Visit note: towing AGV for a maker of workshop carts

The customer builds carts and sells them through dealers. The plants that use them want a low-profile, one-way towing AGV that drives nose first under a parked cart, couples itself and tows it along magnetic tape. They expect 120 a year.

**Work**
- Tow a 500 kg cart on its own castors at 40 m/min or more. On their 2 degree ramps the pull at the coupling is 400 N.
- Keep pulling across 8 mm dips in dry sealed concrete.
- Follow tape bends of 1.2 m radius.
- Last an 8 hour shift on one charge: 40% towing, 40% running empty, 20% standing.

**Their carts (fixed)**
- 540 mm clear between the castors, 330 mm clear under the frame.
- On the centre line is a coupling plate 60 wide and 10 thick, with its underside 300 above the floor. Its slot is 27 wide and 90 long, for a 25 mm pin.
- The front cross member's front face lies 770 ahead of the slot's front end. Its underside is at 330. Behind it, and above the slot, the cart is open up to 400.
- A cart that runs on when the tug brakes must be held, at up to 450 N steady push and 0.5 m/s closing speed. The slot leaves it free to move.

**Limits**
- At most 1700 mm long and 200 kg, for the dealers' tail lifts.

**Safety**
- ISO 3691-4. People walk in the aisles, and the tug must also creep under carts safely.
- With a flat battery, one person must be able to free it and push it aside.

**Service**
- Dealers' fitters have hand tools and a lift table. A battery to be lifted out by hand may weigh 25 kg at most.

Indoor use. Processes and suppliers are open.

---

**What the cart asks of the floor**

The cart pulls with 400 N on the ramp. I expect about 170 kg for the tug, which adds 170 × 9.81 × sin 2° = 58 N and some 32 N of rolling drag. That makes 490 N at the floor. Starting the train at 0.1 m/s² adds 670 × 0.1 = 67 N, so 557 N in all. If rubber grips dry concrete with 0.7, the driven wheels must carry 557 / 0.7 = 796 N.

**Weight where the wheels can use it**

The drive unit weighs about 29 kg, or 284 N. Ballast on it would have to add 512 N, or 52 kg, and take the tug to 222 kg. That breaks the 200 kg limit. So two springs borrow weight from the chassis. Each is 175 long free and 90 as fitted, at 4.35 N/mm: 370 N. The wheels then carry 2 × 370 + 284 = 1024 N and grip with 717 N. In a 10 mm dip the grip is still 655 N.

The springs try to lift the front castors. The chassis weighs about the rear axle with some 946 N m (141 kg at 682 mm), the springs take 740 N × 1.03 m = 762, and 184 N m are left. A pull at 305 above the floor uses 0.305 N m per newton, so the castors stay down to roughly 575 N on the slope. This is why the nose is cast iron. It weighs about 11 kg and sits 1.33 m ahead of the rear axle. A 2 kg plastic nose would lose 117 of those 184 N m, and the castors would lift at about 220 N, even on the level.

**Steering without a steering motor**

A single steered wheel would need 490 N × 0.075 m = 37 N m from one gearmotor, plus a second motor to turn it. I use two 150 mm wheels, 260 apart, on a unit that swivels freely. Their speed difference steers it. Each needs 18.4 N m and gets 22 N m rated. At 100 rpm they run 47 m/min. The swivel axis stands 1030 ahead of the rear axle, so a 1.2 m bend asks asin(1030/1200) = 59 degrees of the 90 available.

The gearmotors are 170 long with their brakes, and only 220 lies between the wheels, so they can't sit end to end on the axle line. One lies ahead of the axle and one behind, each driving its wheel by a 1:1 chain over 100 mm centres. The beam between the wheels rocks 3 degrees each way, so both wheels share the load.

**Float and lift**

A carriage carries the swivel on two 20 mm posts, with 10 mm of travel down and 23 up. The unit sweeps a radius of about 188. Posts beside it, with their 42 mm sleeves, would need 209 from the centre, and the walls stand at 196. So the posts stand behind the circle, 216 from the swivel axis.

A push rod and bell crank lift the wheels 20 mm for moving the tug by hand. The springs and the unit's weight then come to about 1200 N, or 1130 N at the rod through arms of 50 and 53. I expect 1400 N with angles and friction. The rod gives 2000 N.

**A pin that waits for its slot**

A crank that drove the pin both ways would stall under a misplaced cart. Instead, two tension springs pull the pin up, and the crank only presses it down. A pin under solid plate waits and snaps in later. The springs pull 124 N together with the pin down, so the 28 mm crank needs 3.5 N m of its motor's 10, or an estimated 6.4 with a cart leaning on the pin.

The pin rises 50, to 332 above the floor, and stands 22 above the coupling plate. Its module is held on its shelf by four polyurethane springs of 660 N each. It tips on its rear edge only at about 1320 N × 106 / 172 = 810 N, twice the towing pull, and so softens a snatched start.

**Holding the cart that runs on**

Leaving this to the pin fails. Cart and tug meet with a reduced mass of 500 × 170 / 670 = 127 kg, so 0.5 m/s brings 16 J. The pin module takes about 8 J before it uses up the 5 mm gap round its collar.

So each flank carries a pawl. The cross member folds it back on the way in, a spring swings it up again, and its rear face stops the member. Its lower arm rests on two polyurethane buffers sized for 13 J; each pawl sees 8. A tapered ramp ahead of each pawl leads cart legs past it, and aluminium rails along the flanks take the rubbing.

**Fitting it into 1700 by 540**

From the front come the scanner, drive, electrics, batteries, pin and rear wheels. Two 12 V, 70 Ah batteries stand side by side, 341 wide between walls 392 apart. End to end they would add about 350 mm and break the length limit. A single 24 V battery of the same energy would weigh about 43 kg, too much to lift by hand.

**Processes for 120 a year**

- Chassis: laser-cut and folded S235, mostly 4 mm, with 8 and 10 mm plates under the loads. It is welded and powder-coated. This needs no press tools.
- Nose: sand-cast with 8 mm walls. Its cores need 1 degree of draft, and only the pads and the cover's rebate are milled.
- Deck covers: 3 mm aluminium, because people lift them off.
- Console and lamp lenses: printed, since moulds would not suit this number.
- Spindle, axles and hubs are turned, the yoke and beam are milled from drawn bar, and pin and posts are ground shaft.
- Motors, bearings, castors, scanner, safety edge and most electrics are bought. The control board is our own.

**Seeing, stopping and wiring**

The nose has a slot from 170 to 228 above the floor for a safety scanner. Below it a hollow rubber edge stands 29 mm ahead of the nose. Under a cart the scanner needs a narrow field, so the safety relay grants that only below 0.1 m/s. There the train runs 5 mm in 50 ms and then 3.4 J / 490 N = 7 mm, within the edge's 29. The brakes' force, taken here as 490 N, and the edge's trip travel are still to be confirmed.

The drive unit's cables rise through the spindle's 32 mm bore and loop ahead of it. Stops at 90 degrees keep them from winding up. Elsewhere, power runs mainly along the right wall and signals along the left.

**Assembly and service**

The drive unit is built on the bench with its springs caged, then raised from below on a lift table. The posts drop in from above, and their feet are tightened last. The pin module goes in whole from above. Nose, bumper, ramps, pawls and rails follow, then batteries and covers. The fitter takes the same modules out with hand tools and the table.

**Check against the brief**

The model that follows doesn't yet have the changes called for below, and these hold up its release.

- 500 kg and 400 N on 2 degrees: met by torque, 22 against 18.4 N m. Grip is 655 N in a 10 mm dip against 557 N to start; the 0.7 is to be tested, and a wet floor will not give it.
- 40 m/min: met, just. The motors allow 47, but a loaded tug is held to 40 to save the batteries.
- 8 mm dips: met, 10 mm of float.
- 1.2 m bends: met, 59 of 90 degrees.
- 8 hours: tight, and missed with aged batteries. On the level a full cart still pulls 400 − 500 × 9.81 × sin 2° = 229 N. With the tug's 32 N that takes 174 W at the wheels at 40 m/min, or 232 W from the batteries at an estimated 75%. The mean draw is then 0.4 × 232 + 0.4 × 40 + 55 for the controls = 164 W, or 1310 of about 1340 Wh. At 47 m/min it would be some 1440, so the control board holds a loaded tug to 40. To be tested. Batteries aged to 80% would give some 1070 Wh, or 6.5 hours, which misses: larger ones, up to 25 kg, and a lower draw must be worked out.
- 540 between castors: met, 480 wide.
- 330 under the frame: met with the pendant unplugged and taken off the deck; the fixed controls reach 297 and the pawls fold. The pendant's plug reaches 340, so it must come off before automatic running.
- Coupling slot: the 25 mm pin fits, but finding the slot isn't shown. The pin's chamfer catches 3 mm to each side, and a cart can stand 30 off. Unless the buyer can have carts parked that closely, the tug needs centring guides. Raised, the pin reaches 332 and the upright pawls 378, under the 400 that are open there.
- Cart running on: 450 N met, even on one pawl. At 90 above the pivot it puts 413 N on buffers that take 2.9 kN. With the cross member on the pawls the pin has about 12 mm of slot left behind it, and the buffers give 9 of them. That is tight, so the 0.5 m/s blow is to be tested. A cart that comes in askew can bring one pawl nearly all 16 J, against its 13, so larger buffers must be worked out first.
- Length: met, 1529 of 1700.
- Mass: met at about 170 of 200 kg.
- ISO 3691-4: not shown. Performance levels, the stopping distance from 40 m/min and the scanner's sight of a person lying down must be calculated, then tested.
- Flat battery: a lever on each brake, reached through the skirt, frees its wheel. The push force, and the reach to the levers with the unit swivelled, are to be tested. A weak spot: a raised pin must be held down by hand, against about 100 N, while tug and cart are parted. One person can't do both, and the coupling plate could crush the hand, so this isn't met yet. The pin needs a hand release that is worked from outside the cart and latches it down; its room in the pin module has to be worked out.
- Battery: met, 21.5 of 25 kg each.
- Hand tools and lift table: met for swapping whole modules. Taking a drive spring out of its cage, or changing pressed-in bearings and bushes, needs a press. The fitters have none, so this stays open until the buyer says whether exchange modules will do.

The tightest spot is under the lift lever. A wheel that is swivelled and rocked at the float's upper stop passes it by an estimated 0.4 mm. Welding tolerances can use that up, so longer guide sleeves must stop the float nearer to the 20 mm lift before release.

design.py (build123d, millimetres) builds the pieces and their assembly, and ends with product, the parts list, where each made piece names the folder of its shop programs. Its other words: bodies: what moves as one, the first standing still; joins: how the copies of a body hold; joints: a tree, each at 0 in the pose drawn; stops: copies that meet at the end of a range; loops: pins that close a linkage; couples: gears, screws, belts and cables; followers: pushed along until they touch; rolls: how it runs on the floor; springs: their two ends; cables: drawn only; order: each copy with the way it comes from, and how far; show: about six seconds of the product at work; along: threaded on before the wire is fixed; yearly: how many are made in a year; spec: the ratings, loads, sizes and flows of such a product; drives: what moves each axis; tools: tool points with their payload. Part 1 of 5:

FILE: design.py
"""Low-profile one-way towing AGV: it drives under a cart, raises its pin and tows 500 kg along magnetic tape."""

import functools
import math

from build123d import *


# The nose's tip is at y = 0, the vehicle drives toward -y, and its left flank is at +x.
# ---------------------------------------------------------------- body
HALF = 200  # half the body's width
LENGTH = 1500
SKIRT = 40  # lower edge of the body
TOP = 280  # top of the chassis
COVER_T = 3
DECK = TOP + COVER_T
WALL = 4
INNER = HALF - WALL
FLANGE = 24  # the walls' top flanges
SEAM = 1  # between two covers
EDGE_BREAK = 0.3  # chamfer on cut edges that a hand meets, where the piece is too long to tumble
JOINT_Y = 220  # where the nose meets the chassis
PLATE_T = 8  # load-bearing plates
BULKHEAD_T = 2
BULKHEAD_Y = (604, 760, 1128)  # behind the drive, the electrics and the batteries
CUT_OUT = (210, 160, 50)  # in the skirt beside the drive: length below, length above, height
COVER_SCREW_X = 184
COVER_SCREW_Y = ((320, 530, 735), (785, 1103), (1153, 1440))  # front cover, battery lid, rear cover
REAR_SCREW_X = 90
GRIP = (120, 840, 80, 14)  # hand slot in the battery lid: x, y, length, width
NOTCH = (90, 8)  # finger notch in the lid's front edge

# ---------------------------------------------------------------- nose
# It is cast in iron: it takes the knocks, and its weight ahead of the drive lets the wheels bear down under a cart's pull.
NOSE_WALL, CROWN_T, INSIDE_R = 8, 7, 3
EDGE_R, NOSE_END = 3, JOINT_Y - 1.5
DRAFT_ANGLE = 1  # the cores leave their boxes along y, so sill and brow lean
DRAFT = math.tan(math.radians(DRAFT_ANGLE))
FRONT_R, CORNER_R = 420, 45
FLANK_Y = FRONT_R - math.sqrt((FRONT_R - CORNER_R) ** 2 - (HALF - CORNER_R) ** 2)  # where the corners end
COVER_Y, COVER_R, COVER_CORNER_R = 75, 270, 105  # the deck cover's round front
CROWN = ((0, DECK), (40, 272), (75, 257), (95, 246))  # the top falls away from the cover: distance, height
LEDGE, RIM_END = 14, JOINT_Y - 32  # the cover lies on the ledge, inside a rim that ends there
CHIN, CHIN_Y = 78, 95  # notch for the bumper
SILL, BROW = 170, 228  # the scanner's slot
SLOT_Y, SLOT_R = 50, 390  # the slot's back wall leaves the scanner 180 degrees
WINDOW = (42, 119, 165)  # for the scanner's display: width, bottom, top
SCANNER_Y, SCANNER_D, SCANNER_Z, SCANNER_GAP = 52, 88, 110, 2
LENS_T, LAMP_T, LENS_GAP, LENS_TIP_R = 7, 3, 1, 1.5
LAMP_END = ((94, BROW), (111, 207))  # seen from the front: x, z
LAMP_SIDE = ((0, 207), (112, 204), (165, 202), (120, 223), (86, 227))  # seen from the side: y, z
LAMP_STRIP = (104, 220, 211, 219)  # seen square to the corner: from, to, bottom, top
NOSE_LUG, NOSE_PAD = (28, 13), (20, 3)  # width and height; the milled pad under each stands on the castor plate
NOSE_LUG_ANGLE, NOSE_SCREW_R = 18, FRONT_R - 32
NOSE_SCREWS = [(s * NOSE_SCREW_R * math.sin(math.radians(NOSE_LUG_ANGLE)), FRONT_R - NOSE_SCREW_R * math.cos(math.radians(NOSE_LUG_ANGLE))) for s in (1, -1)]
NOSE_INSIDE = 18  # castor plate and cheeks lie so far inside the nose's skin
CONSOLE_RIM, CONSOLE_Y, CONSOLE_Z, CONSOLE_T = 33, 295, 270, 4  # rim of cover round it, its rear edge, its floor
SCREEN = (-8, 218, 138, 86)  # x, y, width, depth
STOP_AT, SOCKET_AT, SOCKET_FLANGE = (88, 176), (-101, 159), (28, 1.5)
START_AT = ((-112, 188), (-112, 217))
BUZZER_AT, KNOB_AT = (-104, 246), (116, 248)
KEY_AT, TOGGLE_AT = (54, 160), (112, 210)  # mode switch, main switch
AERIAL_AT, AERIAL_L = ((-112, 276), (76, 276)), 76
BUTTON_HOLE, TOGGLE_HOLE, SOCKET_HOLE, KNOB_HOLE, AERIAL_HOLE = 22.3, 12.2, 20.2, 10.2, 6.5
CONSOLE_BOX_AT, CONSOLE_RADIO_AT = (-20, 142), (-18, 276)  # both hang under the console
CONSOLE_BOSS, INSERT = (10, 8), (5, 6)  # diameter and height of their bosses and of the M4 inserts

# ---------------------------------------------------------------- bumper
BUMPER_Y, BUMPER_R, BUMPER_DEEP = -29, 470, 66
BUMPER_Z, BUMPER_H, BUMPER_TIP_H = 59, 36, 22  # middle, height at the back and at the front
BUMPER_HALF, BUMPER_CAP, BUMPER_WAIST = 212, 16, (18, 34)  # the hollow sweep lies so far behind the tip
BUMPER_CENTRE = BUMPER_Y + BUMPER_R
STRIP_R, STRIP_T, STRIP_H, STRIP_ANGLE = BUMPER_R - BUMPER_DEEP, 5, 32, 58  # steel behind the edge; a knock sets its ends on the cheeks
BUMPER_WALL, BUMPER_ANGLE = 3, 64  # the edge is hollow, and gives the 29 mm that it stands ahead of the nose
C_RAIL, C_RAIL_SCREWS = (30, 10, 3, 2, 20), (7, 16.5, 26)  # holds the edge's foot: height, depth, back, wall, mouth; degrees to each side
TAPE_SWITCH = (5, 10, 207)  # in the edge's tip, on into both caps: thickness, height, reach to each side
LEAD_HOLE, LEAD_BORE, LEAD_FLANGE = 12, 8, 16  # push-in grommets for its lead, in the strip and the castor plate
BUMPER_BRACKET = (80, 3, 100)  # width, thickness, rear edge
BUMPER_SCREWS = ((-26, 58), (26, 58), (-26, 86), (26, 86))

# ---------------------------------------------------------------- pawls, ramps and rails
PAWL_AT, PAWL_X, PAWL_T, PAWL_SWING = (268, 258), 219, 20, 50
PAWL = ((78, 120), (82, 120), (80, 62), (21, -18), (10, -171), (-85, -171), (-85, -120), (-37, -120), (-28, -36), (-22, 14))  # about its pivot
PAWL_RECESS, PAWL_PIVOT_D, PAWL_BUSH = (32, 5), 16, (18, 15)
PAWL_STOP_R, PAWL_STOP_ANGLE, PAWL_STOP_D = 30, 14, 8  # dowel and arc slot, which stop it folded back
# Upright, its lower arm rests on two buffers. A cart that overruns at 0.64 m/s brings each pawl 13 J: they give 10 mm at 2.9 kN.
BUFFER, BUFFER_X, BUFFER_DOWN, BUFFER_GIVE = (20, 25, 10), 224, (86, 110), 8  # diameter, length, stud; place; below the pivot; degrees free in the slot
BUFFER_BLOCK = (22, 12, 12)  # width, thickness, margin beyond the buffers
PAWL_PLATE = (229, 329, 135, 10)  # front, rear, bottom, thickness
PAWL_SPACER = (PAWL_PIVOT_D + 0.5, 21, PAWL_X - HALF - PAWL_PLATE[3])
PAWL_SPRING, PAWL_SPRING_TAIL, PAWL_SPRING_HOLE = (1.6, 28, 8.4, 34), (-22, 0), 3  # wire, outer diameter, length, leg; its tail's hole in the plate
# That spring's bore is 24.8 as fitted and 23.9 with the pawl folded, round a spacer of 21.
WELD_NUT = {6: (11, 5, 8, 0.9), 8: (14, 6.5, 10.5, 0.9)}  # DIN 929, inside walls and floor: flats, height, pilot and its height
PAWL_PLATE_SCREWS = ((240, 148), (288, 148), (240, 215), (314, 215))
RAMP_Y, RAMP_Z, RAMP_W = (128, 164, 204), (255, 260, DECK), (15, 40)  # tip, knee, heel; bottom, tip, top; width at tip and heel
RAMP_HEEL_R = 8
RAMP_SCREWS, RAMP_SINK, SCREW_HEAD = ((173, 267), (195, 267)), 12, 11  # counterbores for M6 cap screws: depth, diameter
RAMP_SPACER, RAMP_SPACER_HOLE = (6.4, 12, NOSE_INSIDE - PLATE_T), 13  # through the nose's wall
RAIL_Y, RAIL_Z, RAIL_L, RAIL_W, RAIL_H = 965, 262.5, 1050, 35, 25
RAIL_LEAD, RAIL_PITCH, RAIL_SCREWS = (27, 20), 245, 5
CHARGE_AT, CHARGE_SIZE, CHARGE_HOLE, CHARGE_SCREWS = (392, 133), (42, 52), 26, (32, 42)
PENDANT_AT, PENDANT = (-160, 528), (56, 150, 42)

# ---------------------------------------------------------------- chassis inside
FLOOR_TOP = SKIRT + WALL
FLOOR_Y = 600  # its front edge stands 9 mm clear of the swivelling drive unit
CABLE_HOLE, CABLE_X, CABLE_Z = 40, 171, 238
LANE_X, LANE_TIE_Y, LANE_TIE = 182.5, (880, 1010), 14  # the tow pin's cables pass beside the battery, under the wall's flange
READER_WINDOW, READER_PLATE, READER_SCREWS = (140, 96), (190, 120, 8), (166, 96)
CASTOR_AT, CASTOR_H, CASTOR_D, CASTOR_TRAIL, CASTOR_HOLES = (110, 160), 100, 75, 30, (61.5, 51.5)
CASTOR_TOP = CASTOR_H + PLATE_T
REAR_AT, REAR_H, REAR_D, REAR_HOLES = (150, 1440), 125, 100, (80, 60)  # far back, so that the batteries weigh on the drive
SHELF_TOP, SHELF_END = REAR_H + PLATE_T, 1492
SHELF_WINDOWS = ((0, 1318, 320, 124), (0, 1436, 180, 74), (130, 1187, 70, 86), (-130, 1187, 70, 86))  # x, y, width, depth
SHELF_RIB = (50, 20, 70)  # under the tow pin's rear edge, from wall to wall: depth in the middle and at the ends, half the middle
CHEEK = ((93, 43), (JOINT_Y, 43), (JOINT_Y, 274), (160, 274), (160, 240), (182, 240, 6), (182, 185, 20), (93, 112))
FRAME_POST, FRAME_BAR = 28, 27
FLOOR_WINDOW = (87, 120, 290)  # under each battery, closed by the tray: x, width, length
BRIDGE_Y, BRIDGE_T, BRIDGE_HALF, BRIDGE_EAR = (360, 512), 10, 190, (122, 588)  # its ears hold the posts: inner edge, end
BRIDGE_NOTCH = 80  # open to the front: the drive unit's cables rise in it when the unit is lifted
BRIDGE_Z = TOP - WALL - BRIDGE_T
CABLE_TIE_Y, CABLE_TIES = 372, {"Signal tie": (152, 248, 30), "Power tie": (-179, CABLE_Z, 24)}  # under the bridge: x, z, bore
SCANNER_SCREWS, SCANNER_FOOT, SCANNER_BACK, SCANNER_T = (50, 28, 144), (50, 124), 100, 3
NOSE_BOX_AT, BUMPER_LEAD_Y = (0, 184), 146

# ---------------------------------------------------------------- drive unit
DRIVE_Y = 410
WHEEL_D, WHEEL_W, TRACK, RIM_D = 150, 40, 260, 135
AXLE_Z = WHEEL_D / 2
BEAM = (128, 45, 55)  # drawn flat bar
AXLE_SEAT, AXLE_SEAT_L, AXLE_NECK = 30, 40, 25
BEAM_SCREWS, BEAM_THREAD = (28, 40), 15
WHEEL_BEARING, WHEEL_BEARING_X, WHEEL_SPACER = (20, 47, 14), 104, 4  # 6204
SPACER_BORE, SPACER_D = WHEEL_BEARING[0] + 0.2, 27
WHEEL_CLIP_X = WHEEL_BEARING_X + 2 * WHEEL_BEARING[2] + WHEEL_SPACER
HUB_X, HUB_BOSS, HUB_PILOT, HUB_BOLTS = 98, 70, 46, 58
CHAIN_PITCH, CHAIN_ROLLER, TEETH, LINKS, TOOTH_W = 9.525, 6.35, 27, 48, 5.3  # ISO 606 06B-1
CHAIN_R = CHAIN_PITCH / 2 / math.sin(math.pi / TEETH)
CHAIN_X = HUB_X - TOOTH_W / 2
MOTOR_Y = (LINKS - TEETH) / 2 * CHAIN_PITCH
MOTOR_FLANGE, MOTOR_BOLTS, MOTOR_SHAFT, MOTOR_LENGTHS = 90, 104, (15, 38), (60, 82, 28)  # gearhead, motor, brake
MOTOR_PLATE, MOTOR_SLIDE = (152, 96), 6  # reach and height; travel to tension the chain
GUARD_X, GUARD_FRONT, GUARD_T, GUARD_SCREWS = 106, 146, 1.5, (-50, -110)  # its corner swings on a radius of 180
BRAKE_LEVER, BRAKE_RELEASE = (36, 12, 3, 14), 45  # length, width, thickness, thumb tab; a hand turns it through the skirt's cut-out
BRAKE_SPIGOT, WHEEL_ENCODER = (12, 3.6), (36, 16)  # the lever turns on the one, and the other sits on its end: diameter, length
TAPE_SENSOR, TAPE_SENSOR_Z, TAPE_PLATE_T = (150, 17, 45), 25, 4
TAPE_PLATE_SCREWS, TAPE_SENSOR_SCREWS = (2, 24), (-60, 45)
ROCK, ROCKER_D, ROCKER_SEAT = 3, 16, 18
YOKE, YOKE_Z, YOKE_GAP, YOKE_CHANNEL, YOKE_BOLTS = 75, (58, 138), 47.4, (28, 26), 52
YOKE_PILOT, YOKE_THREAD, ROCKER_GROOVE = 3, 17, YOKE + 0.1
SWIVEL, SWIVEL_BEARING, SWIVEL_BEARING_Z = 90, (50, 80, 16), 166  # 6010
SWIVEL_BEARING_TOP = SWIVEL_BEARING_Z + 2 * SWIVEL_BEARING[2]
SPINDLE_BORE, SPINDLE_FLANGE, SPINDLE_PILOT, SPINDLE_NOSE, SPINDLE_TOP = 32, (92, 12), 44, (44, 210), 218
HOUSING_D, HOUSING_Z, HOUSING_FLANGE, HOUSING_BOLTS = 92, (160, 202), 118, 104
SWIVEL_STOP_R, SWIVEL_STOP_D, DOG_D = 66, 18, 8
DOG_ANGLE = SWIVEL + math.degrees(math.asin((SWIVEL_STOP_D + DOG_D) / 2 / SWIVEL_STOP_R))
ENCODER_SCREWS = ((-13, 52), (13, 52))
CARRIAGE_Z, CARRIAGE_T, CARRIAGE_TAIL, TAIL_HALF = 168, 12, 81.5, 17
CARRIAGE_TOP = CARRIAGE_Z + CARRIAGE_T
FLOAT, LIFT = 10, 23  # the carriage's travel down and up; the actuator stops 3 mm short of the top
# The posts stand behind the circle that the unit sweeps, so they reach down to the floor plate and are held at both ends.
# The ball bushes lie 143 apart: a pull of 500 N puts 380 N on each lower one, and they roll with under 10 N.
POST_X, POST_Y, POST_D, POST_BUSH = 150, 156, 20, (32, 42)  # behind the swivel; LM20UU
POST_SEAT, POST_TOP = POST_D + 0.03, TOP - 1
FOOT, FOOT_SCREWS = (40, 102, 10), (64, 88)  # screwed on from below: width, length behind the post, thickness; its screws have play, so the carriage sets the posts
SLEEVE_D, SLEEVE_FLANGE, SLEEVE_BOLTS, SLEEVE_HOLE, SLEEVE_LIP = 42, (64, 10), 54, 24, 4
SLEEVE_BOTTOM, SLEEVE_TOP = SKIRT + FLOAT, BRIDGE_Z - LIFT  # its ends are the float's stops
SPRING_X, SPRING_SEAT, SPRING_HOLE = 100, (64, 4), 40  # a pocket in carriage and bridge: diameter, depth; the bridge's hole
# The 141 kg on the chassis weigh on the rear axle with a lever of 682 mm, or 946 N m. The springs take 762 of them, so on the slope the front castors stay down up to 575 N at the pin.
# With the unit's own 29 kg the wheels carry 1030 N, and 940 N in a dip. Rubber treads grip a dry floor with 0.7: 720 and 660 N, against 490 N for the rated tow and 557 N to start it at 0.1 m/s2.
DRIVE_SPRING = (5, 63, 7.5, 175)  # wire, outer diameter, active coils, free length: 370 N as fitted, 326 N in a dip, 470 N lifted
# Each spring is caged between carriage and cup by a shoulder screw, so the unit goes in and comes out with its springs held.
SPRING_CUP, CAGE_SCREW, CAGE_PLAY = (50, 40, 4, 5), (12, 60), 2  # diameter, bore, flange, floor; the screw's shoulder; its head's play at the float's lower stop
LEVER_AT, LEVER_Y, LEVER_T, LEVER_ARM = (50, 188), 498, 8, 53
LEVER_HEEL = (11, 20)  # radius round the pivot, slope of the underside: a wheel that is lifted, swivelled and rocked passes under it
ROLLER_D, ROLLER_W, ROLLER_SHANK = 16, 11, 8  # cam follower KR16: the first 8 mm of its stud are plain
# The roller stands in a block on the carriage's tail, so the lowered toe stays above motors and guards at the top of the float.
ROLLER_BLOCK, ROLLER_BLOCK_SCREWS = (20, 12), ((-9, 74), (9, 74))  # drawn flat bar
ROLLER_Z = CARRIAGE_TOP + ROLLER_BLOCK[1] / 2
ACTUATOR_L, ACTUATOR_STROKE = 170, (-10, 20)  # between its pins as drawn; in and out from there
ACTUATOR_AT = (LEVER_AT[0] - ACTUATOR_L, LEVER_Y, LEVER_AT[1] + LEVER_ARM)
LUG_T, LUG_HOLE, LEVER_HOLE = 10, 8.3, 8.1  # the holes take 8 mm clevis pins
BUSH_SEAT = 14  # for the bush on the lever's 12 mm pivot

# ---------------------------------------------------------------- tow pin
PIN_Y, PIN_D, COLLAR_D = 1185, 25, 76
PIN_STROKE, PIN_BOTTOM, PIN_TOP = 50, 72, DECK - 1
PIN_BUSH, PIN_BUSH_FLANGE, PIN_BUSH_BOLTS = (40, 50), (62, 8), 51
PIN_FRAME_T, PIN_FRAME_TOP, PIN_FRAME_HALF, PIN_FRAME_Y = 5, 264, 40, (-35, 53)
PIN_BASE_HALF, PIN_BASE_Y, PIN_BASE_TOP = 76, -53, SHELF_TOP + PLATE_T
# Four polyurethane springs on shoulder screws hold the module down, with 660 N each. It stands firm up to 810 N at the pin and then tips on its edge:
# a cart that is snatched at 0.3 m/s brings 5.7 J, and the pin gives 4.6 mm at 1.7 kN.
PIN_FEET, MOUNT_SCREW, MOUNT_WASHER = ((-62, -40), (62, -40), (-62, 40), (62, 40)), (10, 40), (10.5, 25, 2)
MOUNT_SPRING = (10.5, 25, MOUNT_SCREW[1] - PLATE_T - MOUNT_WASHER[2])  # bore, diameter, fitted length; free it is 32 long
COLLAR_GAP = 5  # in the deck, for that tipping
COLLAR_Z = PIN_FRAME_TOP + PIN_BUSH_FLANGE[1]
BLOCK_HALF, BLOCK_Y, BLOCK_Z = 34, (-30, 35), (140, 162)
BLOCK_MID, BLOCK_BORE = sum(BLOCK_Z) / 2, PIN_D + 0.03
SPRING_PIN_D = 8  # the cross pin through block and tow pin, ISO 8752
SPRING_PIN_L = 50
SPRING_PIN_WALL = 1.5
SPRING_PIN_CHAMFER = 1.8
SPRING_PIN_SLOT = 0.96
PIN_DAMPER = (PIN_D - 1, 40, 10)  # stretched over the pin, on the block; it meets the bush, and takes the 4 J of a pin that flies up in 2 mm
GUIDE_Y, PIN_TARGET = 20, (-20, 154)  # the switches see a screw's head on the block: y, z
PIN_SWITCH_Z = (PIN_TARGET[1] - 2, PIN_TARGET[1] + PIN_STROKE + 2)  # each comes on in the stroke's last 2 mm
# The board stops the crank at the top by time, so a pin that a cart holds down can snap into its socket later.
CRANK_CLEAR = 6  # the roller then stands so far above the raised block, and the damper alone stops the pin
CRANK_R, CRANK_T, CRANK_SHAFT, CRANK_KEYWAY = (PIN_STROKE + CRANK_CLEAR) / 2, 15, 12, (4, 7.8)  # keyway to DIN 6885
CRANK_BORE = CRANK_SHAFT + 0.02
CRANK_Z = BLOCK_Z[1] + ROLLER_D / 2 + CRANK_R
PIN_MOTOR_HOLES, PIN_MOTOR_BOSS = ((-28, -22), (-28, 22), (28, -22), (28, 22)), 20
PIN_SPRING, PIN_SPRING_TENSION = (1.8, 18, 40, 104), 14  # wire, outer diameter, coils, free length; it is wound close, with so many N of initial tension
PIN_SPRING_X, ANCHOR_Z, ANCHOR_D = 56, 243, 6  # each spring pulls 62 N with the pin down and 31 N with it up; pin and block weigh 16 N

# ---------------------------------------------------------------- batteries and electrics
BATTERY, BATTERY_GAP, TRAY_T, TRAY_H = (167, 350, 180), 7, 2, 40
BATTERY_X, BATTERY_Y = (BATTERY[0] + BATTERY_GAP) / 2, (BULKHEAD_Y[1] + BULKHEAD_Y[2]) / 2
BATTERY_TOP = FLOOR_TOP + TRAY_T + BATTERY[2]
POLE_AT, POLE_H, POLE_CAP = (46, 140), 8, (26, 24)
STRAP, TIE_Y, PLUG_SCREWS = (70, 250, 4), 100, ((-9.5, 20), (9.5, 20))  # the plug's battery half is screwed down
PANEL_Y = (BULKHEAD_Y[0] + BULKHEAD_Y[1]) / 2
PANEL, PANEL_POST, PANEL_SCREWS = (346, 146, 6), 45, (328, 132)
PANEL_TOP = FLOOR_TOP + PANEL_POST + PANEL[2]
UNITS = {  # on the electrical plate: width, length, height, terminals at each end, places
    "Motor driver": (34, 112, 78, 4, ((-141, 0), (-104, 0))), "Contactor": (44, 44, 60, 2, ((-63, -35),)), "Fuse holder": (44, 42, 30, 4, ((-63, 35),)),
    "Power terminals": (26, 90, 30, 3, ((-26, 0),)), "Safety relay": (45, 99, 110, 5, ((11.5, 0),)), "Converter": (32, 97, 82, 3, ((52, 0),))}
EAR = 6  # from a unit's case to its screws
BOARD, BOARD_X, BOARD_POST, BOARD_SCREWS = (100, 120, 1.6), 120, 10, (90, 110)
BOARD_TOP, SOCKET_H = PANEL_TOP + BOARD_POST + BOARD[2], 9
PLUGS = {  # the board's sockets: x, y of the middle, poles; all but the nose's run along y
    "supply": (-34, 48, 2), "motor supply": (-44, 36, 4), "safety": (-44, 13, 6), "drivers": (-44, -9, 4), "lift": (-44, -25, 2), "pin motor": (-44, -40, 2),
    "nose": (0, -54, 14), "tape": (44, -38, 4), "swivel": (44, -19, 3), "reader": (44, 0, 4), "pin down": (44, 19, 3), "pin up": (44, 37, 3)}

# Two distribution boxes with round screw plugs; there are 8 mm for a finger between any two plugs, and 20 round the console's.
NOSE_BOX, CONSOLE_BOX, BOX_EAR = (50, 136, 24), (44, 124, 22), 12  # width, length, height
NOSE_SOCKETS = {  # thread, x, y
    "console": (23, -50, 0), "right lamp": (8, -12, -14), "scanner": (12, 12, -14), "edge": (8, 36, -14), "left lamp": (8, 56, -14), "main switch": (8, -10, 13), "safety": (16, 22, 13), "signal": (16, 52, 13)}
CONSOLE_SOCKETS = {name: (8, k // 2 * 20 - 26, 10 - k % 2 * 20) for k, name in enumerate(("start", "pendant", "buzzer", "reset", "radio", "screen", "main switch", "knob", "key", "stop"))}
CONSOLE_GLAND, SOCKET_DEEP = (-49, 18, 14), 6  # for the console's own cable: x, diameter, length
ROUND_PLUGS = {8: (1, 10, 28, 0), 12: (1, 15, 22, 28), 16: (0.75, 19, 25, 34), 23: (1, 26, 31, 42)}  # by thread: pitch, ring, height of the outlet, its reach if angled

CLEAR = {3: 3.4, 4: 4.5, 5: 5.5, 6: 6.6, 8: 9, 10: 11, 12: 13.5}  # clearance holes
SINK = {4: 9, 5: 11.2, 6: 13.5}  # countersinks for ISO 10642
PITCH = {3: 0.5, 4: 0.7, 5: 0.8, 6: 1, 8: 1.25, 10: 1.5, 12: 1.75}
TIGHT = 0.03  # a dowel's hole is reamed so much under its size
UP = (Align.CENTER, Align.CENTER, Align.MIN)
SIDES = (1, -1)  # left, right


def polar(r, angle):
    return r * math.cos(math.radians(angle)), r * math.sin(math.radians(angle))


def circle_of(d, count, start=45):
    return [polar(d / 2, start + k * 360 / count) for k in range(count)]


def grid(dx, dy, x=0, y=0):
    return [(x + i * dx / 2, y + j * dy / 2) for i in (-1, 1) for j in (-1, 1)]


def at(origin, z=(0, 0, 1), x=None):
    """A place whose z axis points that way."""
    return Location(Plane(origin, x_dir=x or ((0, 1, 0) if abs(Vector(z).X) > 0.9 else (1, 0, 0)), z_dir=z))


def outline(points, radius=0):
    """A closed polygon with rounded corners; a third number is that corner's own radius."""
    with BuildSketch(mode=Mode.PRIVATE) as sketch:
        flat = [p[:2] for p in points]
        turning = sum(a[0] * b[1] - b[0] * a[1] for a, b in zip(flat, flat[1:] + flat[:1]))
        Polygon(*(flat if turning > 0 else flat[::-1]), align=None)
        for p in points:
            if r := p[2] if len(p) > 2 else radius:
                fillet(sketch.vertices().sort_by_distance((*p[:2], 0))[0], r)
    return sketch.sketch


def block(x0, x1, y0, y1, z0, z1):
    return Solid.make_box(abs(x1 - x0), abs(y1 - y0), abs(z1 - z0), Plane((min(x0, x1), min(y0, y1), min(z0, z1))))


def rod(d, start, way, length):
    return Solid.make_cylinder(d / 2, length, Plane(start, z_dir=way))


def drilled(d, start, way, depth):
    """What a tap takes: the thread's depth at full size, then the tap drill's run-out and point."""
    core, more = d - PITCH[d], 3 * PITCH[d]
    return at(start, way) * turned([(0, 0), (d, 0), (d, depth), (core, depth), (core, depth + more), (0, depth + more + 0.3 * core)]).solid()


def dowel_hole(d, start, way, depth):
    """A blind reamed hole, with what its pilot drill leaves beyond."""
    pilot = d - 0.2
    return at(start, way) * turned([(0, 0), (d - TIGHT, 0), (d - TIGHT, depth), (pilot, depth), (pilot, depth + 0.5), (0, depth + 0.5 + 0.3 * pilot)]).solid()


def sunk(d, start, way, depth):
    """A countersunk clearance hole."""
    return at(start, way) * turned([(0, 0), (SINK[d], 0), (CLEAR[d], (SINK[d] - CLEAR[d]) / 2), (CLEAR[d], depth), (0, depth)]).solid()


def turned(profile):
    """A solid about z from its profile of (diameter, z)."""
    with BuildPart(mode=Mode.PRIVATE) as part:
        with BuildSketch(Plane.XZ):
            add(outline([(p[0] / 2, *p[1:]) for p in profile]))
        revolve(axis=Axis.Z)
    return part.part


def ring(bore, d, z0, z1):
    return turned([(bore, z0), (d, z0), (d, z1), (bore, z1)])


def folded(line, t):
    """The section of a sheet that lies to the left of the line and is bent square at its corners, with an inside radius of t."""
    ways = [(Vector(*b) - Vector(*a)).normalized() for a, b in zip(line, line[1:])]
    near, far = [], []
    for k, p in enumerate(line):
        before, after = ways[max(k - 1, 0)], ways[min(k, len(ways) - 1)]
        turn = round(before.cross(after).Z)
        shift = (before + after if turn else after).rotate(Axis.Z, 90) * t
        near.append((*p, {0: 0, 1: 2 * t, -1: t}[turn]))
        far.append((p[0] + shift.X, p[1] + shift.Y, {0: 0, 1: t, -1: 2 * t}[turn]))
    return outline(near + far[::-1])


def other_hand(part):
    with BuildPart() as mirrored:
        add(mirror(part, Plane.YZ, mode=Mode.PRIVATE))
    return mirrored.part


# ================================================================ nose, deck and bumper
def arch_line(tip, radius, corner, rear, inset=0, flare=0):
    """The plan of a round front: a large arc, two corners and the flanks back to rear."""
    cx, big = HALF - corner, radius - inset
    angle = math.degrees(math.asin(cx / (radius - corner)))
    cy = tip + radius - (radius - corner) * math.cos(math.radians(angle))
    x, y = polar(big, angle - 90)
    mx, my = polar(corner - inset, (angle - 90) / 2)
    side, y = HALF - inset, y + tip + radius
    return Wire([Edge.make_line((-side - flare, rear), (-side, cy)), Edge.make_three_point_arc((-side, cy), (-cx - mx, cy + my), (-x, y)),
                 Edge.make_three_point_arc((-x, y), (0, tip + inset), (x, y)),
                 Edge.make_three_point_arc((x, y), (cx + mx, cy + my), (side, cy)), Edge.make_line((side, cy), (side + flare, rear))])


def arch(*sizes):
    line = arch_line(*sizes)
    return Face(Wire([*line.edges(), Edge.make_line(line @ 1, line @ 0)]))


def nose_plan(inset=0, rear=JOINT_Y):
    return arch(0, FRONT_R, CORNER_R, rear, inset)


def cover_plan(rear, inset=0):
    return arch(COVER_Y, COVER_R, COVER_CORNER_R, rear, inset)


def prism(face, z0, z1):
    return Solid.extrude(face.moved(Pos(0, 0, z0)), (0, 0, z1 - z0))


def above_crown(drop):
    """All that lies above the nose's crown, lowered by drop."""
    rear = JOINT_Y + 10
    points = [(-HALF - d, rear, z - drop) for d, z in CROWN]
    top = [(points[-1][0], rear, DECK + 5), (-HALF, rear, DECK + 5)]
    section = Face(Wire([Edge.make_three_point_arc(points[0], points[1], points[3]), *Wire.make_polygon([points[3], *top, points[0]], close=False).edges()]))
    return Solid.sweep(section, arch_line(COVER_Y, COVER_R, COVER_CORNER_R, rear), is_frenet=False)


def sideways(face, x0, x1):
    """A sketch of (y, z), drawn out along x."""
    return Solid.extrude(Plane.YZ.offset(x0) * face, (x1 - x0, 0, 0))


def nose_layer(outer, inner):
    """What lies between two depths under the nose's upright wall."""
    return prism(nose_plan(outer), SILL, DECK) - prism(nose_plan(inner, JOINT_Y + 1), SILL - 1, DECK + 1)


def slot_wedge(below, above):
    """All that lies between sill and brow, which open toward the front by the draft."""
    ends = [(y, (y - SLOT_Y) * DRAFT) for y in (-20, JOINT_Y - 20)]
    return sideways(outline([(y, SILL - below + rise) for y, rise in ends] + [(y, BROW + above - rise) for y, rise in ends[::-1]]).face(), -2 * HALF, 2 * HALF)


def scanner_slot(grow):
    """The slot in the nose, grown by a wall for the room inside."""
    with BuildPart(mode=Mode.PRIVATE) as slot:
        add(slot_wedge(grow, grow))
        add(rod(2 * (SLOT_R - grow), (0, SLOT_Y + SLOT_R, 0), (0, 0, 1), DECK).rotate(Axis((0, SLOT_Y + SLOT_R, 0), (0, 0, 1)), 90), mode=Mode.SUBTRACT)
        fillet(slot.edges().filter_by(GeomType.ELLIPSE), INSIDE_R + grow / 2)
    return slot.part


def lamp_side(grow=0):
    front, knee, tip, back, top = LAMP_SIDE
    with BuildSketch(mode=Mode.PRIVATE) as lamp:
        with BuildLine():
            Polyline(top, (top[0], BROW + 4), (front[0], BROW + 4), front, knee, tip)
            ThreePointArc(tip, back, top)
        make_face()
        fillet(lamp.vertices().sort_by(Axis.X)[-1], LENS_TIP_R)
        if grow:
            offset(amount=grow, kind=Kind.INTERSECTION)
    return lamp.sketch.face()


def lamp_notch(side):
    """The notch for a lamp's tail, through the flank."""
    inner = HALF - NOSE_WALL - 2 * INSIDE_R
    return sideways(lamp_side(LENS_GAP), side * inner, side * 2 * HALF) & block(-2 * HALF, 2 * HALF, FLANK_Y, JOINT_Y, 0, DECK) & slot_wedge(0, 0)


def cover_rebate():
    return prism(cover_plan(JOINT_Y + 1, -SEAM / 2), TOP, DECK + 1) + block(-HALF - 1, HALF + 1, RIM_END, JOINT_Y + 1, TOP, DECK + 1)


@functools.cache
def nose_skin():
    with BuildPart(mode=Mode.PRIVATE) as skin:
        add(prism(nose_plan(0, NOSE_END), SKIRT, DECK))
        add(above_crown(0), mode=Mode.SUBTRACT)
        add(scanner_slot(0), mode=Mode.SUBTRACT)
        rim = [e for e in skin.edges() if e.bounding_box().size.Z < 2 and e.length > 20 and (e @ 0.5).Y < FLANK_Y and nose_plan().outer_wire().distance_to((*tuple(e @ 0.5)[:2], 0)) < 0.1]
        fillet([e for e in rim if SILL - 2 < (e @ 0.5).Z < BROW + 2], EDGE_R)
        add(block(-2 * HALF, 2 * HALF, -1, CHIN_Y, 0, CHIN), mode=Mode.SUBTRACT)
    return skin.part


def nose_lug(side):
    """A lug on the front wall, drawn about its screw."""
    (wide, high), z, root = NOSE_LUG, CASTOR_TOP + NOSE_PAD[1], NOSE_SCREW_R - FRONT_R + 2
    with BuildPart(mode=Mode.PRIVATE) as lug:
        with BuildSketch(Plane.XY.offset(z)):
            add(outline([(-0.7 * wide, root), (0.7 * wide, root), (0.45 * wide, wide / 2, 0.4 * wide), (-0.45 * wide, wide / 2, 0.4 * wide)]))
        extrude(amount=high)
    return Location(NOSE_SCREWS[side < 0], side * NOSE_LUG_ANGLE) * lug.part


def is_convex(edge, solid):
    """Whether the edge is an outside corner of the solid."""
    point, (a, b) = edge @ 0.5, [face for face in solid.faces() if any(edge.is_same(e) for e in face.edges())]
    across = a.normal_at(point) - b.normal_at(point)
    return across.length > 0.3 and not solid.is_inside(point + across.normalized() * 0.3)


@functools.cache
def nose_room():
    """What the body core forms: it widens toward the rear, and its corners are round."""
    rear, bottom = JOINT_Y + 1, SKIRT - 1
    with BuildPart(mode=Mode.PRIVATE) as room:
        add(prism(arch(0, FRONT_R, CORNER_R, rear, NOSE_WALL, (rear - FLANK_Y) * DRAFT), bottom, DECK - CROWN_T))
        add(above_crown(CROWN_T), mode=Mode.SUBTRACT)
        add(scanner_slot(NOSE_WALL), mode=Mode.SUBTRACT)
        add([nose_lug(side) for side in SIDES], mode=Mode.SUBTRACT)
        fillet([e for e in room.edges() if (e @ 0.5).Y < rear - 0.1 and (e @ 0.5).Z > bottom + 0.1 and is_convex(e, room.solid())], INSIDE_R)
    return room.part


def scanner_room():
    half = SCANNER_D / 2 + SCANNER_GAP
    plan = outline([(-half, SCANNER_Y - half, half - 0.1), (half, SCANNER_Y - half, half - 0.1), (half, SCANNER_BACK), (-half, SCANNER_BACK)])
    return prism(plan.face(), SCANNER_Z - 2 * SCANNER_GAP, DECK) & slot_wedge(SILL, 0)


def display_window():
    wide, low, high = WINDOW
    with BuildPart(mode=Mode.PRIVATE) as window:
        with BuildSketch(Plane.XZ.offset(1)):
            with Locations((0, (low + high) / 2)):
                RectangleRounded(wide, high - low, INSIDE_R)
        extrude(amount=-2 * NOSE_WALL, taper=DRAFT_ANGLE)
    return window.part


def nose_casting(stock=0):
    """The nose before it is machined, with that stock on its pads."""
    pad, proud = NOSE_PAD
    with BuildPart(mode=Mode.PRIVATE) as casting:
        add(nose_skin())
        add(nose_room(), mode=Mode.SUBTRACT)
        add([prism(cover_plan(JOINT_Y + 1, LEDGE), DECK - CROWN_T - 1, DECK), scanner_room(), display_window(), *[lamp_notch(side) for side in SIDES]], mode=Mode.SUBTRACT)
        with Locations(*[(x, y, CASTOR_TOP) for x, y in NOSE_SCREWS]):
            add(solid_of([(pad, -stock), (pad, 0.5), (pad + 2 * proud - 1, proud)]))
    return casting.part


def make_nose():
    with BuildPart() as nose:
        add(nose_casting())
        add(cover_rebate(), mode=Mode.SUBTRACT)
        add([rod(8, (x, y, CASTOR_TOP), (0, 0, 1), NOSE_PAD[1] + NOSE_LUG[1]) for x, y in NOSE_SCREWS], mode=Mode.SUBTRACT)
        add([rod(RAMP_SPACER_HOLE, (s * HALF, y, z), (-s, 0, 0), NOSE_INSIDE) for s in SIDES for y, z in RAMP_SCREWS], mode=Mode.SUBTRACT)
    return nose.part


def lamp_strip(grow):
    """The LED strip's place in the back of the left lens, as seen square to the corner."""
    u0, u1, z0, z1 = LAMP_STRIP
    face = outline([(u0 - grow, z0 - grow), (u1 + grow, z0 - grow), (u1 + grow, z1 + grow), (u0 - grow, z1 + grow)]).face()
    return Solid.extrude(Plane((-50, 50, 0), x_dir=(1, 1, 0), z_dir=(1, -1, 0)) * face, (260, -260, 0)) & nose_layer(LENS_T - LAMP_T, LENS_T + grow) & block(0, HALF, 0, JOINT_Y, 0, DECK)


def make_left_lens():
    (x0, z0), (x1, z1) = LAMP_END
    with BuildPart() as lens:
        with BuildSketch(Plane.XZ):  # its slanted inner end
            add(outline([(2 * x0 - x1, 2 * z0 - z1), (2 * x1 - x0, 2 * z1 - z0), (HALF + 1, 2 * z1 - z0), (HALF + 1, 2 * z0 - z1)]))
        extrude(amount=-JOINT_Y)
        for bound in (nose_layer(0, LENS_T), sideways(lamp_side(), 0, HALF + 1), slot_wedge(0, 0)):
            add(bound, mode=Mode.INTERSECT)
        add(lamp_strip(0.5), mode=Mode.SUBTRACT)
    return lens.part


def make_right_lens():
    return other_hand(make_left_lens())


def make_left_lamp():
    with BuildPart() as lamp:
        add(lamp_strip(0))
    return lamp.part


def make_right_lamp():
    return other_hand(make_left_lamp())


def console_plan(inset=0):
    with BuildSketch(mode=Mode.PRIVATE) as plan:
        add(cover_plan(CONSOLE_Y - inset, CONSOLE_RIM + inset))
        fillet(plan.vertices().group_by(Axis.Y)[-1], 12 - inset)
    return plan.sketch.face()


def console_holes():
    return ([(p, BUTTON_HOLE) for p in (STOP_AT, BUZZER_AT, *START_AT)] + [(p, TOGGLE_HOLE) for p in (KEY_AT, TOGGLE_AT)]
            + [(p, AERIAL_HOLE) for p in AERIAL_AT] + [(SOCKET_AT, SOCKET_HOLE), (KNOB_AT, KNOB_HOLE)])


def ear_screws(size, x, y):
    return [(x + s * (size[1] / 2 + EAR), y) for s in SIDES]


RADIO = (34, 70, 24, 2)  # width, length, height, terminals at each end
CONSOLE_UNIT_SCREWS, CONSOLE_UNIT_Z = ear_screws(CONSOLE_BOX, *CONSOLE_BOX_AT) + ear_screws(RADIO, *CONSOLE_RADIO_AT), CONSOLE_Z - CONSOLE_T - CONSOLE_BOSS[1]


def make_console():
    slope, lip = 7, 8
    dish = lambda grow, z0, z1: Solid.make_loft([console_plan(slope - grow).outer_wire().moved(Pos(0, 0, z0)), console_plan(-grow).outer_wire().moved(Pos(0, 0, z1))], ruled=True)
    with BuildPart() as console:
        add(prism(console_plan(-lip), TOP - CONSOLE_T, TOP))  # the lip is bonded under the cover
        add(dish(CONSOLE_T, CONSOLE_Z - CONSOLE_T, TOP - 1))
        add(dish(0, CONSOLE_Z, TOP), mode=Mode.SUBTRACT)
        with BuildSketch(Plane.XY.offset(CONSOLE_Z)):
            with Locations(SCREEN[:2]):
                Rectangle(SCREEN[2] - 7, SCREEN[3] - 7)
            for place, d in console_holes():
                with Locations(place):
                    Circle(d / 2)
        extrude(amount=-CONSOLE_T, mode=Mode.SUBTRACT)
        with BuildSketch(Plane.XY.offset(CONSOLE_UNIT_Z)):
            with Locations(*CONSOLE_UNIT_SCREWS):
                Circle(CONSOLE_BOSS[0] / 2)
                Circle(INSERT[0] / 2, mode=Mode.SUBTRACT)
        extrude(amount=CONSOLE_BOSS[1])
    return console.part


def cover_screws(k):
    places = [(side * COVER_SCREW_X, y) for side in SIDES for y in COVER_SCREW_Y[k]]
    return places + [(side * REAR_SCREW_X, LENGTH - HALF + COVER_SCREW_X) for side in SIDES if k == 2]


def deck_cover(face, k):
    with BuildPart() as cover:
        add(prism(face, TOP, DECK))
        add([sunk(4, (x, y, DECK), (0, 0, -1), COVER_T) for x, y in cover_screws(k)], mode=Mode.SUBTRACT)
    return cover.part


def make_front_cover():
    with BuildSketch() as plan:
        add(cover_plan(BULKHEAD_Y[1] - SEAM / 2))
        add(console_plan(), mode=Mode.SUBTRACT)
    return deck_cover(plan.sketch.face(), 0)


def make_battery_lid():
    y0, y1 = BULKHEAD_Y[1] + SEAM / 2, BULKHEAD_Y[2] - SEAM / 2
    w, d = NOTCH[0] / 2, NOTCH[1]
    with BuildSketch() as plan:
        add(outline([(-HALF, y0), (-w, y0), (-w, y0 + d, 4), (w, y0 + d, 4), (w, y0), (HALF, y0), (HALF, y1), (-HALF, y1)], 1))
        with Locations(GRIP[:2]):
            SlotOverall(*GRIP[2:], mode=Mode.SUBTRACT)
    return deck_cover(plan.sketch.face(), 1)


def make_rear_cover():
    y0 = BULKHEAD_Y[2] + SEAM / 2
    with BuildSketch() as plan:
        add(outline([(-HALF, y0), (HALF, y0), (HALF, LENGTH, 4), (-HALF, LENGTH, 4)], 1))
        with Locations((0, PIN_Y)):
            Circle(COLLAR_D / 2 + COLLAR_GAP, mode=Mode.SUBTRACT)
    return deck_cover(plan.sketch.face(), 2)


def bumper_sweep(section, angle):
    """A section of (radius, z), swept about the centre of the bumper's curve."""
    start = Plane((0, BUMPER_CENTRE, 0), x_dir=(*polar(1, -90 - angle / 2), 0), z_dir=(*polar(1, -180 - angle / 2), 0))
    return Solid.revolve(start * section.face(), angle, Axis((0, BUMPER_CENTRE, 0), (0, 0, 1)))


def about_middle(upper):
    """A section that is the same above and below the bumper's middle."""
    return outline([(r, BUMPER_Z + s * z, *corner) for s in SIDES for r, z, *corner in upper[::s]])


def bumper_section(grow=0, foot=()):
    """A bell: full height under the nose, then a hollow sweep down to the round tip."""
    tip, back = BUMPER_TIP_H / 2 + grow, BUMPER_H / 2 + grow / 2
    return about_middle([(BUMPER_R + grow, tip, 9 + grow), (BUMPER_R - BUMPER_WAIST[0], tip, 25), (BUMPER_R - BUMPER_WAIST[1], back, 6), (foot[0][0] if foot else STRIP_R, back), *foot])


def band(r0, r1, height):
    return outline([(r0, BUMPER_Z - height / 2), (r1, BUMPER_Z - height / 2), (r1, BUMPER_Z + height / 2), (r0, BUMPER_Z + height / 2)])


def between(x0, x1):
    return block(x0, x1, -HALF, JOINT_Y, 0, SILL)


def switch_chamber(play):
    thick, high, reach = TAPE_SWITCH
    front = BUMPER_R - BUMPER_WALL
    return bumper_sweep(band(front - thick - play, front, high + play), BUMPER_ANGLE) & between(-reach - play, reach + play)


C_RAIL_FLOOR, C_RAIL_FACE = STRIP_R + C_RAIL[2], STRIP_R + C_RAIL[1]


def round_bumper(r):
    """The places of the rail's screws at that radius, pointing outward."""
    ways = [Vector(*polar(1, s * angle - 90)) for s in SIDES for angle in C_RAIL_SCREWS]
    return [at(Vector(0, BUMPER_CENTRE, BUMPER_Z) + way * r, way, (0, 0, 1)) for way in ways]


def make_bumper():
    # a rubber edge profile: the switch lies in a chamber at the tip, the large chamber behind it folds, and the barbed foot clips behind the rail's lips
    end, wall, (high, _, _, lip, mouth) = BUMPER_HALF - BUMPER_CAP, BUMPER_WALL, C_RAIL
    web, tip, back = BUMPER_R - TAPE_SWITCH[0] - 2 * wall, BUMPER_TIP_H / 2 - wall, BUMPER_H / 2 - wall
    neck, barb = mouth / 2 - 0.2, high / 2 - lip - 0.5
    foot = [(C_RAIL_FACE, neck), (C_RAIL_FACE - lip, neck), (C_RAIL_FACE - lip, barb), (C_RAIL_FACE - lip - 1, barb), (C_RAIL_FLOOR + 0.5, neck - 1)]
    chamber = [(web, tip, 2), (BUMPER_R - BUMPER_WAIST[0] - 1, tip, 20), (BUMPER_R - BUMPER_WAIST[1] - 1, back, 3), (C_RAIL_FACE + wall, back, 2),
               (C_RAIL_FACE + wall, neck - wall), (C_RAIL_FLOOR + wall, neck - wall)]
    with BuildPart() as bumper:
        add(bumper_sweep(bumper_section(0, foot), BUMPER_ANGLE))
        add(between(-end, end), mode=Mode.INTERSECT)
        add(bumper_sweep(about_middle(chamber), BUMPER_ANGLE + 2), mode=Mode.SUBTRACT)
        add(switch_chamber(0.4), mode=Mode.SUBTRACT)
        add(rod(LEAD_BORE, (0, BUMPER_CENTRE - STRIP_R, BUMPER_Z), (0, -1, 0), web + wall - STRIP_R + 1), mode=Mode.SUBTRACT)
    return bumper.part


def make_bumper_rail():
    (high, _, back, lip, mouth), end = C_RAIL, BUMPER_HALF - BUMPER_CAP - 0.5
    groove = [(C_RAIL_FACE + 1, mouth / 2), (C_RAIL_FACE - lip, mouth / 2), (C_RAIL_FACE - lip, high / 2 - lip), (C_RAIL_FLOOR, high / 2 - lip)]
    with BuildPart() as rail:
        add(bumper_sweep(band(STRIP_R, C_RAIL_FACE, high), BUMPER_ANGLE))
        add(between(-end, end), mode=Mode.INTERSECT)
        add(bumper_sweep(about_middle(groove), BUMPER_ANGLE + 2), mode=Mode.SUBTRACT)
        add([place * sunk(4, (0, 0, 0), (0, 0, -1), back + 1) for place in round_bumper(C_RAIL_FLOOR)], mode=Mode.SUBTRACT)
        add(rod(LEAD_HOLE + 1, (0, BUMPER_CENTRE - STRIP_R + 1, BUMPER_Z), (0, -1, 0), back + 2), mode=Mode.SUBTRACT)
    return rail.part


def make_bumper_cap():
    end = BUMPER_HALF - BUMPER_CAP
    with BuildPart() as cap:
        add(bumper_sweep(bumper_section(1), BUMPER_ANGLE))
        add(prism(outline([(end, -40), (BUMPER_HALF - 3, -40), (BUMPER_HALF, 40, 10), (HALF - 1, 64, 20), (HALF, CHIN_Y), (end, CHIN_Y)]).face(), 0, SILL), mode=Mode.INTERSECT)
        add(switch_chamber(0.4), mode=Mode.SUBTRACT)
    return cap.part


def make_tape_switch():
    with BuildPart() as switch:
        add(switch_chamber(0))
    return switch.part


def make_bumper_strip():
    with BuildPart() as strip:
        add(bumper_sweep(band(STRIP_R - STRIP_T, STRIP_R, STRIP_H), STRIP_ANGLE))
        add(rod(LEAD_HOLE, (0, BUMPER_CENTRE - STRIP_R - 1, BUMPER_Z), (0, 1, 0), 2 * STRIP_T), mode=Mode.SUBTRACT)
        add([place * rod(4, (0, 0, 1), (0, 0, -1), 2 * STRIP_T) for place in round_bumper(STRIP_R)], mode=Mode.SUBTRACT)
    return strip.part


def make_bumper_bracket():
    width, t, rear = BUMPER_BRACKET
    front, low = BUMPER_CENTRE - math.sqrt((STRIP_R - STRIP_T) ** 2 - (width / 2) ** 2), BUMPER_Z - STRIP_H / 2 + 2
    with BuildPart() as bracket:
        with BuildSketch(Plane.XZ.offset(-rear)):
            add(folded([(width / 2, low), (width / 2, CASTOR_H), (-width / 2, CASTOR_H), (-width / 2, low)], t))
        extrude(amount=rear - front)
        add([rod(CLEAR[6], (x, y, CASTOR_H), (0, 0, -1), t) for x, y in BUMPER_SCREWS], mode=Mode.SUBTRACT)
    return bracket.part


# ================================================================ pawls, ramps and rails
def make_left_pawl():
    corners = [(*p, r) for p, r in zip(PAWL, (1.5, 1.5, 30, 60, 8, 8, 4, 4, 100, 30))]
    with BuildPart() as pawl:
        with BuildSketch(Plane.YZ):
            add(outline(corners))
        extrude(amount=PAWL_T)
        add(rod(PAWL_BUSH[0], (0, 0, 0), (1, 0, 0), PAWL_T), mode=Mode.SUBTRACT)
        add(rod(PAWL_RECESS[0], (PAWL_T, 0, 0), (-1, 0, 0), PAWL_RECESS[1]), mode=Mode.SUBTRACT)
        add(dowel_hole(PAWL_STOP_D, (0, *polar(PAWL_STOP_R, PAWL_STOP_ANGLE)), (1, 0, 0), 14), mode=Mode.SUBTRACT)
    return pawl.part


def make_right_pawl():
    return other_hand(make_left_pawl())

def make_left_pawl_plate():
    (y0, y1, z0, t), play = PAWL_PLATE, 0.25
    spare = math.degrees(play / PAWL_STOP_R)  # the slot's lower end stops the dowel
    track = CenterArc(PAWL_AT, PAWL_STOP_R, PAWL_STOP_ANGLE + BUFFER_GIVE, spare - BUFFER_GIVE - PAWL_SWING)
    with BuildPart() as plate:
        with BuildSketch(Plane.YZ):
            add(outline([(y0, z0), (y1, z0), (y1, TOP), (y0, TOP)], 3))
            with Locations(PAWL_AT):
                Circle(PAWL_PIVOT_D / 2, mode=Mode.SUBTRACT)  # the pivot's shoulder bears in it
                with Locations(PAWL_SPRING_TAIL):
                    Circle(PAWL_SPRING_HOLE / 2, mode=Mode.SUBTRACT)
            SlotArc(track, PAWL_STOP_D + 2 * play, mode=Mode.SUBTRACT)
        extrude(amount=t)
        add([sunk(6, (t, y, z), (-1, 0, 0), t) for y, z in PAWL_PLATE_SCREWS], mode=Mode.SUBTRACT)
    return plate.part


def make_right_pawl_plate():
    return other_hand(make_left_pawl_plate())


def make_buffer_block():
    # x out from the pawl plate, z toward the pawl
    wide, t, margin = BUFFER_BLOCK
    half = (BUFFER_DOWN[1] - BUFFER_DOWN[0]) / 2
    return flat_plate(outline([(0, -half - margin), (wide, -half - margin, 4), (wide, half + margin, 4), (0, half + margin)]), -t, t, [(6, BUFFER_HOLES)])


BUFFER_HOLES = [(BUFFER_X - HALF - PAWL_PLATE[3], down - sum(BUFFER_DOWN) / 2) for down in BUFFER_DOWN]


def make_pawl_spacer():
    with BuildPart() as spacer:
        add(ring(*PAWL_SPACER[:2], 0, PAWL_SPACER[2]))
    return spacer.part


def make_left_ramp():
    (tip, knee, heel), (low, nib, high), (thin, wide) = RAMP_Y, RAMP_Z, RAMP_W
    with BuildPart() as ramp:
        with BuildSketch(Plane.YZ):
            add(outline([(tip, low), (heel, low, RAMP_HEEL_R), (heel, high, RAMP_HEEL_R), (knee, high), (tip, nib)]))
        extrude(amount=wide)
        add(prism(outline([(0, tip), (thin, tip), (wide, knee), (wide, heel), (0, heel)]).face(), low, high), mode=Mode.INTERSECT)
        for y, z in RAMP_SCREWS:
            add([rod(CLEAR[6], (0, y, z), (1, 0, 0), wide), rod(SCREW_HEAD, (wide, y, z), (-1, 0, 0), RAMP_SINK)], mode=Mode.SUBTRACT)
    return ramp.part


def make_right_ramp():
    return other_hand(make_left_ramp())


RAIL_HOLES = [(k - (RAIL_SCREWS - 1) / 2) * RAIL_PITCH for k in range(RAIL_SCREWS)]
RAIL_SINK = 14


def make_rail():
    end, (long, deep) = RAIL_L / 2, RAIL_LEAD
    with BuildPart() as rail:
        with BuildSketch():
            add(outline([(0, -end), (RAIL_W - deep, -end), (RAIL_W, long - end), (RAIL_W, end - long), (RAIL_W - deep, end), (0, end)]))
        extrude(amount=RAIL_H / 2, both=True)
        for y in RAIL_HOLES:
            add([rod(CLEAR[6], (0, y, 0), (1, 0, 0), RAIL_W), rod(SCREW_HEAD, (RAIL_W, y, 0), (-1, 0, 0), RAIL_SINK)], mode=Mode.SUBTRACT)
    return rail.part


# ================================================================ welded chassis
WELD_NUT_HOLE = {m: nut[2] + 0.1 for m, nut in WELD_NUT.items()}
WALL_NUTS = [*PAWL_PLATE_SCREWS, *[(RAIL_Y + y, RAIL_Z) for y in RAIL_HOLES]]


def side_wall(charging):
    below, above, high = CUT_OUT
    end = LENGTH - WALL
    across = lambda d, y, z: rod(d, (HALF, y, z), (-1, 0, 0), WALL)
    with BuildPart() as wall:
        with BuildSketch(Plane.XZ.offset(-end)):
            add(folded([(HALF, SKIRT), (HALF, TOP), (HALF - FLANGE, TOP)], WALL))
        extrude(amount=end - JOINT_Y)
        with BuildSketch(Plane.YZ.offset(INNER)):
            add(outline([(DRIVE_Y - below / 2, SKIRT), (DRIVE_Y + below / 2, SKIRT), (DRIVE_Y + above / 2, SKIRT + high, 3), (DRIVE_Y - above / 2, SKIRT + high, 3)]))
        extrude(amount=WALL, mode=Mode.SUBTRACT)
        add([across(WELD_NUT_HOLE[6], *p) for p in WALL_NUTS] + [across(12.5, *PAWL_AT)], mode=Mode.SUBTRACT)
        add([rod(4, (COVER_SCREW_X, y, TOP), (0, 0, -1), WALL) for ys in COVER_SCREW_Y for y in ys], mode=Mode.SUBTRACT)
        if charging:
            add([across(CHARGE_HOLE, *CHARGE_AT)] + [across(3, *p) for p in grid(*CHARGE_SCREWS, *CHARGE_AT)], mode=Mode.SUBTRACT)
    return wall.part


def make_left_wall():
    return side_wall(True)


def make_right_wall():
    return other_hand(side_wall(False))


def make_rear_wall():
    lip = HALF - FLANGE - 2 * WALL  # half the flange's length
    with BuildPart() as wall:
        with BuildSketch(Plane.YZ):
            add(folded([(LENGTH, SKIRT), (LENGTH, TOP), (LENGTH - FLANGE, TOP)], WALL))
        extrude(amount=lip, both=True)
        with BuildSketch(Plane.XZ.offset(-LENGTH)):
            for s in SIDES:  # the ends close the corners, with a relief beside the bend
                add(outline([(s * lip, SKIRT), (s * HALF, SKIRT), (s * HALF, TOP), (s * (lip + 5), TOP), (s * (lip + 5), TOP - 3 * WALL, 2), (s * lip, TOP - 3 * WALL)]))
        extrude(amount=WALL)
        add([rod(4, (x, y, TOP), (0, 0, -1), WALL) for x, y in cover_screws(2)[-2:]], mode=Mode.SUBTRACT)
    return wall.part


UNDER_FLANGE = TOP - 2 * WALL - 1


def cross_section(bottom):
    """The left half of a plate that stands between the walls, notched for their flanges."""
    notch = HALF - FLANGE - 1
    return [(INNER, bottom), (INNER, UNDER_FLANGE), (notch, UNDER_FLANGE, 2), (notch, TOP)]


def both_halves(points):
    return outline(points + [(-x, *rest) for x, *rest in points[::-1]])


def make_bulkhead():
    with BuildPart() as bulkhead:
        with BuildSketch(Plane.XZ):
            add(both_halves(cross_section(FLOOR_TOP)))
            with Locations(*[(s * CABLE_X, CABLE_Z) for s in SIDES], LEVER_AT):  # for cables; through the middle one a key also reaches the lift lever's pivot
                Circle(CABLE_HOLE / 2, mode=Mode.SUBTRACT)
        extrude(amount=BULKHEAD_T / 2, both=True)
    return bulkhead.part
